**Background**

Kitchen and bathroom extractor fans blow into round ducts of nominal size 160. When the fan stops, cold air and smells drift back into the room. Installers need a backdraft damper that joins two lengths of this duct, opens with the fan's air and shuts by itself. It disappears behind ceilings, so nobody will service it. The maker produces round sheet-metal duct fittings, 20,000 of this size a year.

**Goals**

- Shut without power in any position: level, rising or falling duct.
- Begin to open at 25 Pa or less.
- Carry 1,000 m³/h with a loss under 100 Pa, and leave at least 75% of the duct's area free when open.
- When shut, leave gaps of no more than 1% of the duct's area. It is a draught stop and need not be gas-tight.
- Withstand 300 Pa of back pressure from wind.

**Constraints**

- Both ends fit inside duct of 160.0 to 160.6 mm bore, with an outside diameter of 158.7 to 159.3 mm to EN 1506.
- Each duct overlaps the damper by at least 35 mm, stops at a definite depth, and is fixed there with short screws and tape.
- Length at most 120 mm. Moving parts may stand out up to 40 mm past the outlet end.
- Mass at most 300 g, so that light ducting can carry it.
- Moist air, -20 to 60 °C, with no maintenance.
- Cost to make: at most 3.50 euros.
- The maker has no coating line and does not mould rubber. The budget covers one new multi-stage press tool. Assembly is by hand.

# The design

**What the air gives and what gravity takes**

The fan offers only 25 Pa to open the damper, and the damper must shut even where gravity pulls it open, in a duct with the air moving downward. So the moving parts must be very light, and their closing force must lie in a narrow band: above their weight, below the fan's push. Wind sets the strength case, 300 Pa the other way.

**Two half discs on one diameter**

A single flap hung at the wall is the simplest valve. To cover a 149 mm opening with 2 mm of overlap it must be about 153 mm long. In a 120 mm body, hinged just behind 35 mm of inlet overlap, it would stand out 68 mm when open; the limit is 40. A disc on a central shaft is shorter, but half of it swings upstream, so its seat has to change sides at the shaft.

I choose two half discs that fold downstream about one pin on the duct's diameter. Their radius is 77.5 mm and the pin lies 44 mm inside the outlet, so with their small offset from the pin they stand out 33.6 mm at most. Their rims move on a sphere inside the bore and cannot touch the duct.

**Flaps light enough for a falling duct**

Each flap is 0.25 mm aluminium 3003-H14. The blade weighs about 6.4 g with its centroid 32.9 mm from the pin, which gives 2.1 N mm. Steel of that thickness would give almost three times as much. Aluminium of 0.4 mm would give 3.3 N mm and need a spring pair of 5.1 N mm to shut it in the falling duct; in a rising duct the two together would take 27 to 30 Pa to open.

Pressure on a half disc gives 2R³/3, or 0.31 N mm per pascal. If the air reaches only to the seal's inner edge, it is 0.28.

**Springs between the flaps**

Two torsion springs ride on the pin, each with one leg on each flap, so both flaps get the same moment. The wire is 0.4 mm stainless spring steel, coiled 18 times on a 4 mm mean diameter. The rate is Ed⁴/64DN = 1.04 N mm per radian, counting the legs' own bending. Wound up by 105° when fitted, the pair gives 3.8 N mm.

Opening both flaps by 90° winds each spring a further 180°. The pair then gives 10.3 N mm, or 33 Pa on a flap, and the wire sees about 890 MPa, under half its strength. With nine coils and the same 3.8 N mm when shut it would take about 53 Pa to hold the flaps open, out of a 100 Pa allowance.

Opening winds the coil tighter. Its bore shrinks from 3.6 to about 3.5 mm and stays free on the 3 mm pin.

**A bead that does two jobs**

The ducts need a stop and the flaps need a seat. One rolled bead gives both. Outside it measures 162 mm across, more than the widest duct bore. Inside it holds a strip of soft self-adhesive EPDM sponge, 9.5 mm wide and 6 mm thick, whose downstream edge is the seat. The flaps overlap it by 3.0 mm, or 2.1 mm when the pin is upright and they have sunk through their end play.

The springs press a flap's tip with less than 0.1 N, so solid rubber would not give enough to follow the 0.55 mm step at the sleeve's seam.

**The sleeve and its seam**

The sleeve is most of the mass and of the metal. In 0.5 mm sheet it weighs about 200 g; in 0.7 mm the product would pass 300 g. Stainless sheet would also survive the moist air, but it costs more, and this is the largest piece. Galvanised DX51D needs no coating line.

A folded lock seam is four sheets thick. Kept flush outside, it would reach in to a radius of 77.5 mm and foul the flaps. An 8 mm lap with its inner edge stepped inward reaches only to 78.45 mm, and the flaps swing 0.9 mm clear. Five stitch welds in each spigot hold it.

The blank is sheared from slit coil, joggled, rolled, welded and beaded. Beading draws in 1 mm of width, so the strip is 103 mm for a 102 mm sleeve. The two pin seats and holes come last, so that beading cannot shift them.

**One flap shape for both sides**

The budget allows one multi-stage press tool, so the left flap must be the right one turned half a turn about the duct's axis. Four knuckles, each 11 mm wide, are spaced so that the two sets interleave and leave three 13 mm gaps, two of which take the springs.

The die trims, curls, bends up the tabs and parts off. Each tab passes 0.51 mm in front of the other flap's edge, so nothing catches if the flaps slide. The 3.4 mm curls have 0.2 mm of play all round the pin, which lets each flap settle on the sponge. End play of 0.6 mm at each wall and 0.3 mm between knuckles lets the sleeve go 1.5 mm oval along the pin before it pinches them.

**A pin the duct can pass over**

The pin is 3 mm stainless 304 wire. At 300 Pa the hinge carries about 2 N, and the pin bows some 0.13 mm over its span. A 2 mm wire would bow about five times as much, well beyond the knuckles' play.

Its head is 0.7 mm high and sits on a flat pressed 0.2 mm below the spigot's surface. From the head's top to the opposite side of the spigot is 159.5 mm, or 159.8 mm on the largest spigot, so a 160.0 mm duct still passes. Riveting the far end would load the slender wire lengthwise, and it buckles near 300 N. Instead, two jaws pinch the tail from the sides to 4.4 mm wide, and it cannot return through its 3.1 mm hole.

**Putting it together**

Only raw stock is bought: steel coil, aluminium strip, wire and adhesive-backed sponge.

1. Finish the sleeve, degrease the bead and lay in the sponge, its face against a gauge, until its ends butt. The gauge is a flat 155 mm disc held by a rod through the pin holes, its face 3.05 mm from the rod's axis.
2. On the bench, interleave the flaps on a short dummy pin with the springs. Pressing the springs down spreads their legs and winds them.
3. Lay this hinge on the seal from the outlet end.
4. Push the real pin in from above; it drives the dummy out below.
5. Pinch the tail, work each flap and check the seat against a light.

**Check against the brief**

- Shuts in any position: to be tested. The falling duct is the worst case. With springs 10% weak and an estimated 0.6 N mm of friction, 3.4 - 2.1 - 0.6 leaves well under 1 N mm.
- Opens at 25 Pa or less: met in a level duct with the pin upright, at 12 to 14 Pa. To be tested in a rising duct, where weight adds to the springs: 3.8 + 2.1 = 5.9 N mm needs 19 to 21 Pa, but with springs 10% strong and the same friction it is 6.9 N mm, or 22 to 25 Pa. That leaves little to spare; if the test fails, the springs can be made slightly weaker, as the falling duct has about 0.7 N mm in hand.
- Loss under 100 Pa at 1,000 m³/h: to be tested.
- Free area of 75%: to be tested. With the flaps at 90° it is 82%: the 149 mm seal opening less a 6.1 mm band for the folded flaps leaves about 16,500 mm². But air and springs balance short of 90°, and each degree costs about 1.5%, so the air must hold both flaps within about 4° of it. The angle at 1,000 m³/h, which also sets the loss, must be worked out before release; if it falls short, more coils would help, but the ten or so more that their gaps have room for take only about a fifth off the open springs' moment.
- Gaps of 1% or less: the hinge leaves an estimated 85 mm², or 0.42%. That, the rim's seat and whether so thin a blade lies flat on the sponge are to be tested.
- Back pressure of 300 Pa: met for strength. Each flap takes 2.8 N; even if one knuckle took its flap's whole hinge share of about 1 N, its curl would see some 17 MPa. The blade, taken as a strip spanning from pin to rim, sees about 22 MPa. 3003-H14 yields above 115 MPa.
- Spigots: met, 159.0 ± 0.3 mm.
- Overlap of 35 mm with a definite stop: met, about 43 mm at each end. The outlet duct meets the pin's tail just before the bead. Its screws can jam the flaps, which sweep 1.5 mm from the wall near the pin and about 9 mm from it at 10 mm from the end. The sleeve needs a screw line there and a stated screw length; neither exists yet.
- Length and reach: met, 102 mm of 120 and 33.6 mm of 40.
- Mass: met, about 230 g of 300.
- Moist air, -20 to 60 °C: the materials suit it; the adhesive, and the welds where the zinc is burnt, are to be tested. So is the wear of springs and curls, as nobody will service them.
- Cost: not costed; material, machine time and hand assembly must be priced against the 3.50 euros before the press tool is ordered. Galvanised coil, one flap shape, a strip seal and no opening stop all serve it.

Some weak spots stay open. Nothing centres the open flaps or stops them at 90°; only air and springs do, and a trial in moving air must show whether a stop has to be added. A knock can slide a spring about 5 mm along its gap, though its legs stay on the flaps. The seal's face must be laid to about 0.2 mm, which is all that the knuckles' play takes up; the strip's cut width varies by more, hence the gauge.

design.py (build123d, millimetres) builds the pieces and their assembly, and ends with product, the parts list, where each made piece names the folder of its shop programs. Its other words: bodies: what moves as one, the first standing still; joins: how the copies of a body hold; joints: a tree, each at 0 in the pose drawn; holds_by: the pair that keeps a setting, or hand, or load; stops: copies that meet at the end of a range; springs: their two ends; order: each copy with the way it comes from, and how far; show: about six seconds of the product at work; stands: false if it is held, hung or bolted down; mounted: what a wall, door or bench holds; set: formed after fitting; yearly: how many are made in a year; spec: the ratings, loads, sizes and flows of such a product; tolerances: datums, sizes and fits that matter, by piece.

FILE: design.py
"""Round in-line backdraft damper, 160 mm: two sprung butterfly flaps in a galvanised sleeve.

The duct's axis is y, the air flows toward -y, and the hinge pin stands upright on the origin.
"""
from math import atan2, cos, degrees, hypot, pi, radians, sin, tan

from build123d import *


# Sleeve
SPIGOT_D, SPIGOT_TOL = 159, 0.3  # both ends: male spigot to EN 1506, nominal size 160 (158.7 to 159.3)
LENGTH = 102
WALL = 0.5
OUTLET_Y = -44
BEAD_H, BEAD_TOP, BEAD_FLANK, BEAD_FILLET = 1.5, 11, 2, 2  # stops the ducts outside, and holds the seal inside
LAP, JOGGLE = 8, 2.5  # stitch-welded seam; its tongue is stepped in, so that the spigots stay round
LAP_GAP = 0.05  # the welds press the lap shut; a hair is left between its sheets
WELDS, WELD_PITCH, WELD_END = 5, 6.5, 10.5  # in each spigot
DENT_L, DENT_W, DENT_DEPTH = 5, 3, 0.15  # the welding wheels' oval dents
SEAT_D, SEAT_SINK, SEAT_DRAFT = 5, 0.2, 30  # flats in the bead's flank, for the pin's ends and the end knuckles
PIN_HOLE = 3.1
RADIUS = SPIGOT_D / 2
INLET_Y = OUTLET_Y + LENGTH
MIDDLE_Y = OUTLET_Y + LENGTH / 2
DRAW_IN = hypot(BEAD_FLANK, BEAD_H) - BEAD_FLANK  # beading shortens each spigot by so much
SEAT_Z = RADIUS - SEAT_SINK
AXIS_Z = RADIUS + BEAD_H

# Hinge pin
PIN_D, PIN_LEAD = 3, 0.5
HEAD_D, HEAD_H, HEAD_FILLET = 4.6, 0.7, 0.4  # low enough for the duct to pass over it
TAIL_W, TAIL_RUN = 4.4, 0.4  # pinched flat after fitting, by two jaws from the sides: no force runs along the pin
TAIL_T = PIN_D**2 / TAIL_W
TAIL_H = AXIS_Z - SEAT_Z  # ends flush with the bead

# Flap: the left one is the right one upside down
FLAP_R = 77.5  # swings 0.9 clear of the lap
FLAP_T = 0.25  # light enough for the springs to shut it in a falling duct, and for the air to lift it in a rising one
FACE_Y = 2.8  # the outlet face lies behind the pin, clear of the coils and the pin's seats
KNUCKLE_W, KNUCKLE_BORE = 11, 3.4  # play on the pin lets the flap settle flat on the seal
END_PLAY, PAIR_PLAY = 0.6, 0.3  # at each seat, and between the two knuckles at each end: the sleeve may go 1.5 oval
END_Z = WALL + END_PLAY - SEAT_Z
KNUCKLES_Z = (END_Z + KNUCKLE_W / 2, -12, 36, -END_Z - 1.5 * KNUCKLE_W - PAIR_PLAY)
# Each tab is bent up short of the straight edge, then curled round the pin. It passes in front of the other flap's edge,
# so that nothing catches, wherever the flaps have slid along the pin
RAMP, RAMP_R, CURL, RELIEF = 33, 0.5, 300, 0.5
EDGE_X = 0.2  # half the gap between the straight edges
EAR = 9  # the rim runs out at this angle to the end knuckle, which stands on the wall
OPEN = 90  # both flaps side by side
BORE_R = KNUCKLE_BORE / 2
EAR_X = (FLAP_R + END_Z * cos(radians(EAR))) / sin(radians(EAR))
ROOT_X = (FACE_Y * cos(radians(RAMP)) - BORE_R) / sin(radians(RAMP)) + RAMP_R * tan(radians(RAMP / 2))

# Torsion spring: opening winds it tighter
WIRE_D, COIL_D, COILS, COIL_PITCH, LEG = 0.4, 4, 18, 0.43, 11
PRELOAD = 105  # degrees: the pair gives 3.8 N mm against 2.1 of a flap's weight, and lets it lift at 12 Pa in a level duct
TIP_Y = FACE_Y - WIRE_D / 2
SPLAY = degrees(atan2(TIP_Y - COIL_D / 2, LEG))  # the legs lean back until their tips lie on the flaps
WRAP = 360 * COILS - 2 * SPLAY
COIL_H = COIL_PITCH * WRAP / 360
SPRINGS_Z = [-z + KNUCKLE_W / 2 + WIRE_D for z in KNUCKLES_Z[1:3]]  # each lies on a knuckle of the left flap

# Seal: a soft self-adhesive sponge strip in the bead, backed by its inlet flank. It gives over the lap and the pin's seats.
# The flaps lie on it by their springs alone, and the hinge leaks a little.
SEAL_W, SEAL_T = 9.5, 6
BUTT_AT = 165  # the sponge is stretched or packed as it is laid, until its ends butt below the seam
SEAL_BUTT = 0.05  # a hair is left between the ends
SEAL_R = RADIUS + BEAD_H - WALL
SEAL_Y = FACE_Y + FLAP_T
SEAL_ARC = 360 - degrees(SEAL_BUTT / SEAL_R)

BACK_PRESSURE = 300  # Pa


def wall_section(outer, inner, bead, plane=Plane.XY):
    """A lengthwise section between two radii, with the bead; an inner radius of 0 fills it to the axis."""
    top, foot = BEAD_TOP / 2, BEAD_TOP / 2 + BEAD_FLANK
    outlet, inlet = (OUTLET_Y, INLET_Y) if bead else (OUTLET_Y - DRAW_IN, INLET_Y + DRAW_IN)
    with BuildSketch(plane, mode=Mode.PRIVATE) as sketch:
        with BuildLine():
            for r in (outer, inner):
                if bead and r:
                    crest = [(r, MIDDLE_Y - foot), (r + bead, MIDDLE_Y - top), (r + bead, MIDDLE_Y + top), (r, MIDDLE_Y + foot)]
                    FilletPolyline((r, outlet), *crest, (r, inlet), radius=BEAD_FILLET)
                else:
                    Line((r, outlet), (r, inlet))
            for y in (outlet, inlet):
                Line((outer, y), (inner, y))
        make_face()
    return sketch.sketch.face()


def drum(r, bead):
    """All that lies within one face of the wall, with the pin's two seats pressed into the bead."""
    with BuildPart(mode=Mode.PRIVATE) as part:
        revolve(wall_section(r, 0, bead), Axis.Y)
        if bead:
            draft = tan(radians(SEAT_DRAFT))
            seat_r = SEAT_D / 2 + (RADIUS - r) * draft
            with Locations(Rot(0, 0, 0), Rot(0, 180, 0)), Locations((0, 0, r - SEAT_SINK + bead)):
                Cone(seat_r, seat_r + 2 * bead * draft, 2 * bead, mode=Mode.SUBTRACT)
    return part.part


def from_seam(arc):
    """The half plane through the axis that lies so many mm above the middle of the seam."""
    return Plane.XY.rotated((0, 180 + degrees(arc / RADIUS), 0))


def make_sleeve(bead=BEAD_H):
    """Without a bead it is the plain tube as it comes off the rolls."""
    tongue_r = RADIUS - WALL - LAP_GAP
    with BuildPart() as part:
        add(drum(RADIUS, bead))
        add(drum(RADIUS - WALL, bead), mode=Mode.SUBTRACT)
        # lap seam: slit, joggle and tongue
        revolve(wall_section(RADIUS + 1, RADIUS - 1, bead, from_seam(LAP / 2)), Axis.Y, degrees(JOGGLE / RADIUS), mode=Mode.SUBTRACT)
        loft([wall_section(RADIUS, RADIUS - WALL, bead, from_seam(LAP / 2 + JOGGLE)),
              wall_section(tongue_r, tongue_r - WALL, bead, from_seam(LAP / 2))], ruled=True)
        revolve(wall_section(tongue_r, tongue_r - WALL, bead, from_seam(-LAP / 2)), Axis.Y, degrees(LAP / RADIUS))
        if bead:
            # weld nuggets, with the electrodes' dents on both sides
            welds = [(MIDDLE_Y + side * (LENGTH / 2 - WELD_END - i * WELD_PITCH), 0) for side in (-1, 1) for i in range(WELDS)]
            for x, mode in ((WALL - RADIUS, Mode.ADD), (-RADIUS, Mode.SUBTRACT), (WALL - tongue_r, Mode.SUBTRACT)):
                with BuildSketch(Plane.YZ.offset(x)), Locations(welds):
                    SlotOverall(DENT_L, DENT_W)
                extrude(amount=DENT_DEPTH, both=True, mode=mode)
            Hole(PIN_HOLE / 2)
    return part.part


def make_flap():
    """The right flap, shut, about the pin's axis."""
    with BuildPart() as part:
        # blade
        with BuildSketch(Plane.XZ.offset(-FACE_Y)):
            with BuildLine():
                rim = CenterArc((0, 0), FLAP_R, EAR - 90, 180 - EAR)
                Polyline(rim @ 1, (0, END_Z), (EAR_X, END_Z), rim @ 0)
            make_face()
            split(bisect_by=Plane.YZ.offset(EDGE_X))
            with Locations([(0, z) for z in KNUCKLES_Z]):
                Rectangle(2 * ROOT_X, KNUCKLE_W, mode=Mode.SUBTRACT)
                with GridLocations(0, KNUCKLE_W + RELIEF, 1, 2):
                    SlotOverall(2 * (ROOT_X + RELIEF), RELIEF, mode=Mode.SUBTRACT)
        extrude(amount=-FLAP_T)
        # knuckles
        with BuildSketch([Plane.XY.offset(z) for z in KNUCKLES_Z]):
            with BuildLine():
                for grow in (0, FLAP_T):
                    bend = CenterArc((ROOT_X, FACE_Y - RAMP_R), RAMP_R + grow, 90, RAMP)
                    curl = CenterArc((0, 0), BORE_R + grow, 90 + RAMP, CURL)
                    Line(bend @ 1, curl @ 0)
                Line((ROOT_X, FACE_Y), (ROOT_X, FACE_Y + FLAP_T))
                PolarLine(curl @ 1, -FLAP_T, 90 + RAMP + CURL)
            make_face()
        extrude(amount=KNUCKLE_W / 2, both=True)
    return part.part


def make_hinge_pin(pinched=True):
    """Before it is pinched, the tail is plain wire with a lead-in."""
    with BuildPart() as part:
        with BuildSketch(Plane.XY.offset(-SEAT_Z)):
            Circle(PIN_D / 2)
        if pinched:
            with BuildSketch(Plane.XY.offset(-SEAT_Z - TAIL_RUN), Plane.XY.offset(-SEAT_Z - TAIL_H)):
                Ellipse(TAIL_W / 2, TAIL_T / 2)
            loft(ruled=True)
        else:
            extrude(amount=-TAIL_H)
            chamfer(part.edges().sort_by(Axis.Z)[0], PIN_LEAD)
        Cylinder(PIN_D / 2, 2 * SEAT_Z)
        with Locations((0, 0, SEAT_Z + HEAD_H / 2)):
            Cylinder(HEAD_D / 2, HEAD_H)
        fillet(part.edges().sort_by(Axis.Z)[-1], HEAD_FILLET)
    return part.part


def make_torsion_spring():
    """Left-hand coil as fitted: the lower leg points left, the upper one right."""
    coil = Edge.make_helix(COIL_PITCH, COIL_H, COIL_D / 2, lefthand=True).rotate(Axis.Z, 90 - SPLAY)
    ends = [Plane(coil @ u, z_dir=Vector(way, 0, 0).rotate(Axis.Z, way * SPLAY)) for u, way in ((0, -1), (1, 1))]
    with BuildPart() as part:
        with BuildSketch(ends[0]):
            Circle(WIRE_D / 2)
        sweep(path=coil, is_frenet=True)
        with BuildSketch(ends):
            Circle(WIRE_D / 2)
        extrude(amount=LEG)
    return part.part


def make_seal():
    with BuildPart() as part:
        with BuildSketch(), Locations((SEAL_R - SEAL_T / 2, SEAL_W / 2)):
            Rectangle(SEAL_T, SEAL_W)
        revolve(axis=Axis.Y, revolution_arc=SEAL_ARC)
    return part.part


if __name__ == "__main__":
    centre = Pos(0, 0, AXIS_Z)
    flap, spring = make_flap(), make_torsion_spring()
    assembly = Compound(children=[
        centre * make_sleeve(),  # Sleeve-1
        centre * Pos(0, SEAL_Y, 0) * Rot(0, BUTT_AT, 0) * make_seal(),  # Seal-1
        centre * flap,  # Flap-1
        centre * Rot(0, 180, 0) * flap,  # Flap-2
        *[centre * Pos(0, 0, z) * spring for z in SPRINGS_Z],  # Torsion spring
        centre * make_hinge_pin(),  # Hinge pin-1
    ])

product = {
    "name": "Round duct backdraft damper, 160 mm",
    "yearly": 20000,
    "pieces": {
        "Sleeve": {"folder": "sleeve", "material": "galvanised steel DX51D", "finish": "zinc steel"},
        "Seal": {"folder": "seal", "material": "foam", "finish": "black rubber"},
        "Flap": {"folder": "flap", "material": "aluminium 3003-H14", "finish": "aluminium"},
        "Torsion spring": {"folder": "torsion_spring", "material": "stainless spring steel 301", "finish": "stainless steel"},
        "Hinge pin": {"folder": "hinge_pin", "material": "stainless steel 304", "finish": "stainless steel", "set": True},
    },
    "bodies": {"frame": ["Sleeve-1", "Seal-1", "Hinge pin-1"], "right flap": ["Flap-1"], "left flap": ["Flap-2"]},
    "joins": [["Seal-1", "Sleeve-1", "glue"], ["Hinge pin-1", "Sleeve-1", "stake"]],
    # Nothing stops a flap at OPEN: air and springs balance short of it, the two flaps meet just past it,
    # and one alone can be pushed on until it lies on the other
    "joints": [
        {"name": side, "type": "hinge", "on": "frame", "moves": f"{side} flap", "at": [0, 0, AXIS_Z], "axis": [0, 0, way],
         "range": [0, OPEN], "holds_by": "load"}
        for side, way in (("right", -1), ("left", 1))
    ],
    "stops": [{"joint": "right", "at": 0, "between": ["Flap-1", "Seal-1"]}, {"joint": "left", "at": 0, "between": ["Flap-2", "Seal-1"]}],
    "springs": [
        {"copy": f"Torsion spring-{i}", "from": ["left flap", [-LEG, TIP_Y, AXIS_Z + z]], "to": ["right flap", [LEG, TIP_Y, AXIS_Z + z + COIL_H]]}
        for i, z in enumerate(SPRINGS_Z, 1)
    ],
    "order": [
        {"put": ["Sleeve-1"]},
        {"put": ["Seal-1"], "from": [0, 1, 0], "travel": 60},
        # The hinge is built flat on the bench, on a short dummy pin. A free spring's legs form a V, and pressing it
        # down on the flaps spreads them and so winds it. The hinge pin later pushes the dummy out through the lower hole.
        {"group": "hinge", "steps": [
            {"put": ["Flap-1"]},
            {"put": ["Flap-2"], "from": [-1, 0, 0], "travel": 10},
            {"put": ["Torsion spring-1", "Torsion spring-2"], "from": [0, -1, 0], "travel": 15},
        ]},
        {"put": ["@hinge"], "from": [0, -1, 0], "travel": 50},
        {"put": ["Hinge pin-1"], "from": [0, 0, 1], "travel": 165},
    ],
    "show": [{"move": {"right": angle, "left": angle}, "seconds": seconds} for angle, seconds in ((35, 1), (82, 1.5), (70, 0.8), (82, 0.8), (0, 1.9))],
    "stands": False,
    "mounted": ["Sleeve-1"],
    "tolerances": {"Sleeve": {"features": [{"at": [0, y, 0], "d": SPIGOT_D, "size": [-SPIGOT_TOL, SPIGOT_TOL]} for y in (OUTLET_Y + 20, INLET_Y - 20)]}},
    "spec": {
        "size": [2 * AXIS_Z, LENGTH, 2 * AXIS_Z],
        "grams": 230,
        "celsius": [-20, 60],
        # the back pressure on each flap, as one force at its centroid
        "loads": [{"on": copy, "newtons": BACK_PRESSURE * pi * FLAP_R**2 / 2e6, "way": [0, 1, 0], "at": [way * 4 * FLAP_R / (3 * pi), FACE_Y, AXIS_Z]}
                  for copy, way in (("Flap-1", 1), ("Flap-2", -1))],
        # the open flaps part the duct into two halves; the bore is that of one
        "flows": [{"of": "air", "bar": BACK_PRESSURE / 1e5, "in": [RADIUS / 2, INLET_Y - 10, AXIS_Z], "out": [RADIUS / 2, OUTLET_Y + 10, AXIS_Z],
                   "open": {"right": OPEN, "left": OPEN}, "shut": {"right": 0, "left": 0}, "bore": 65}],
    },
}
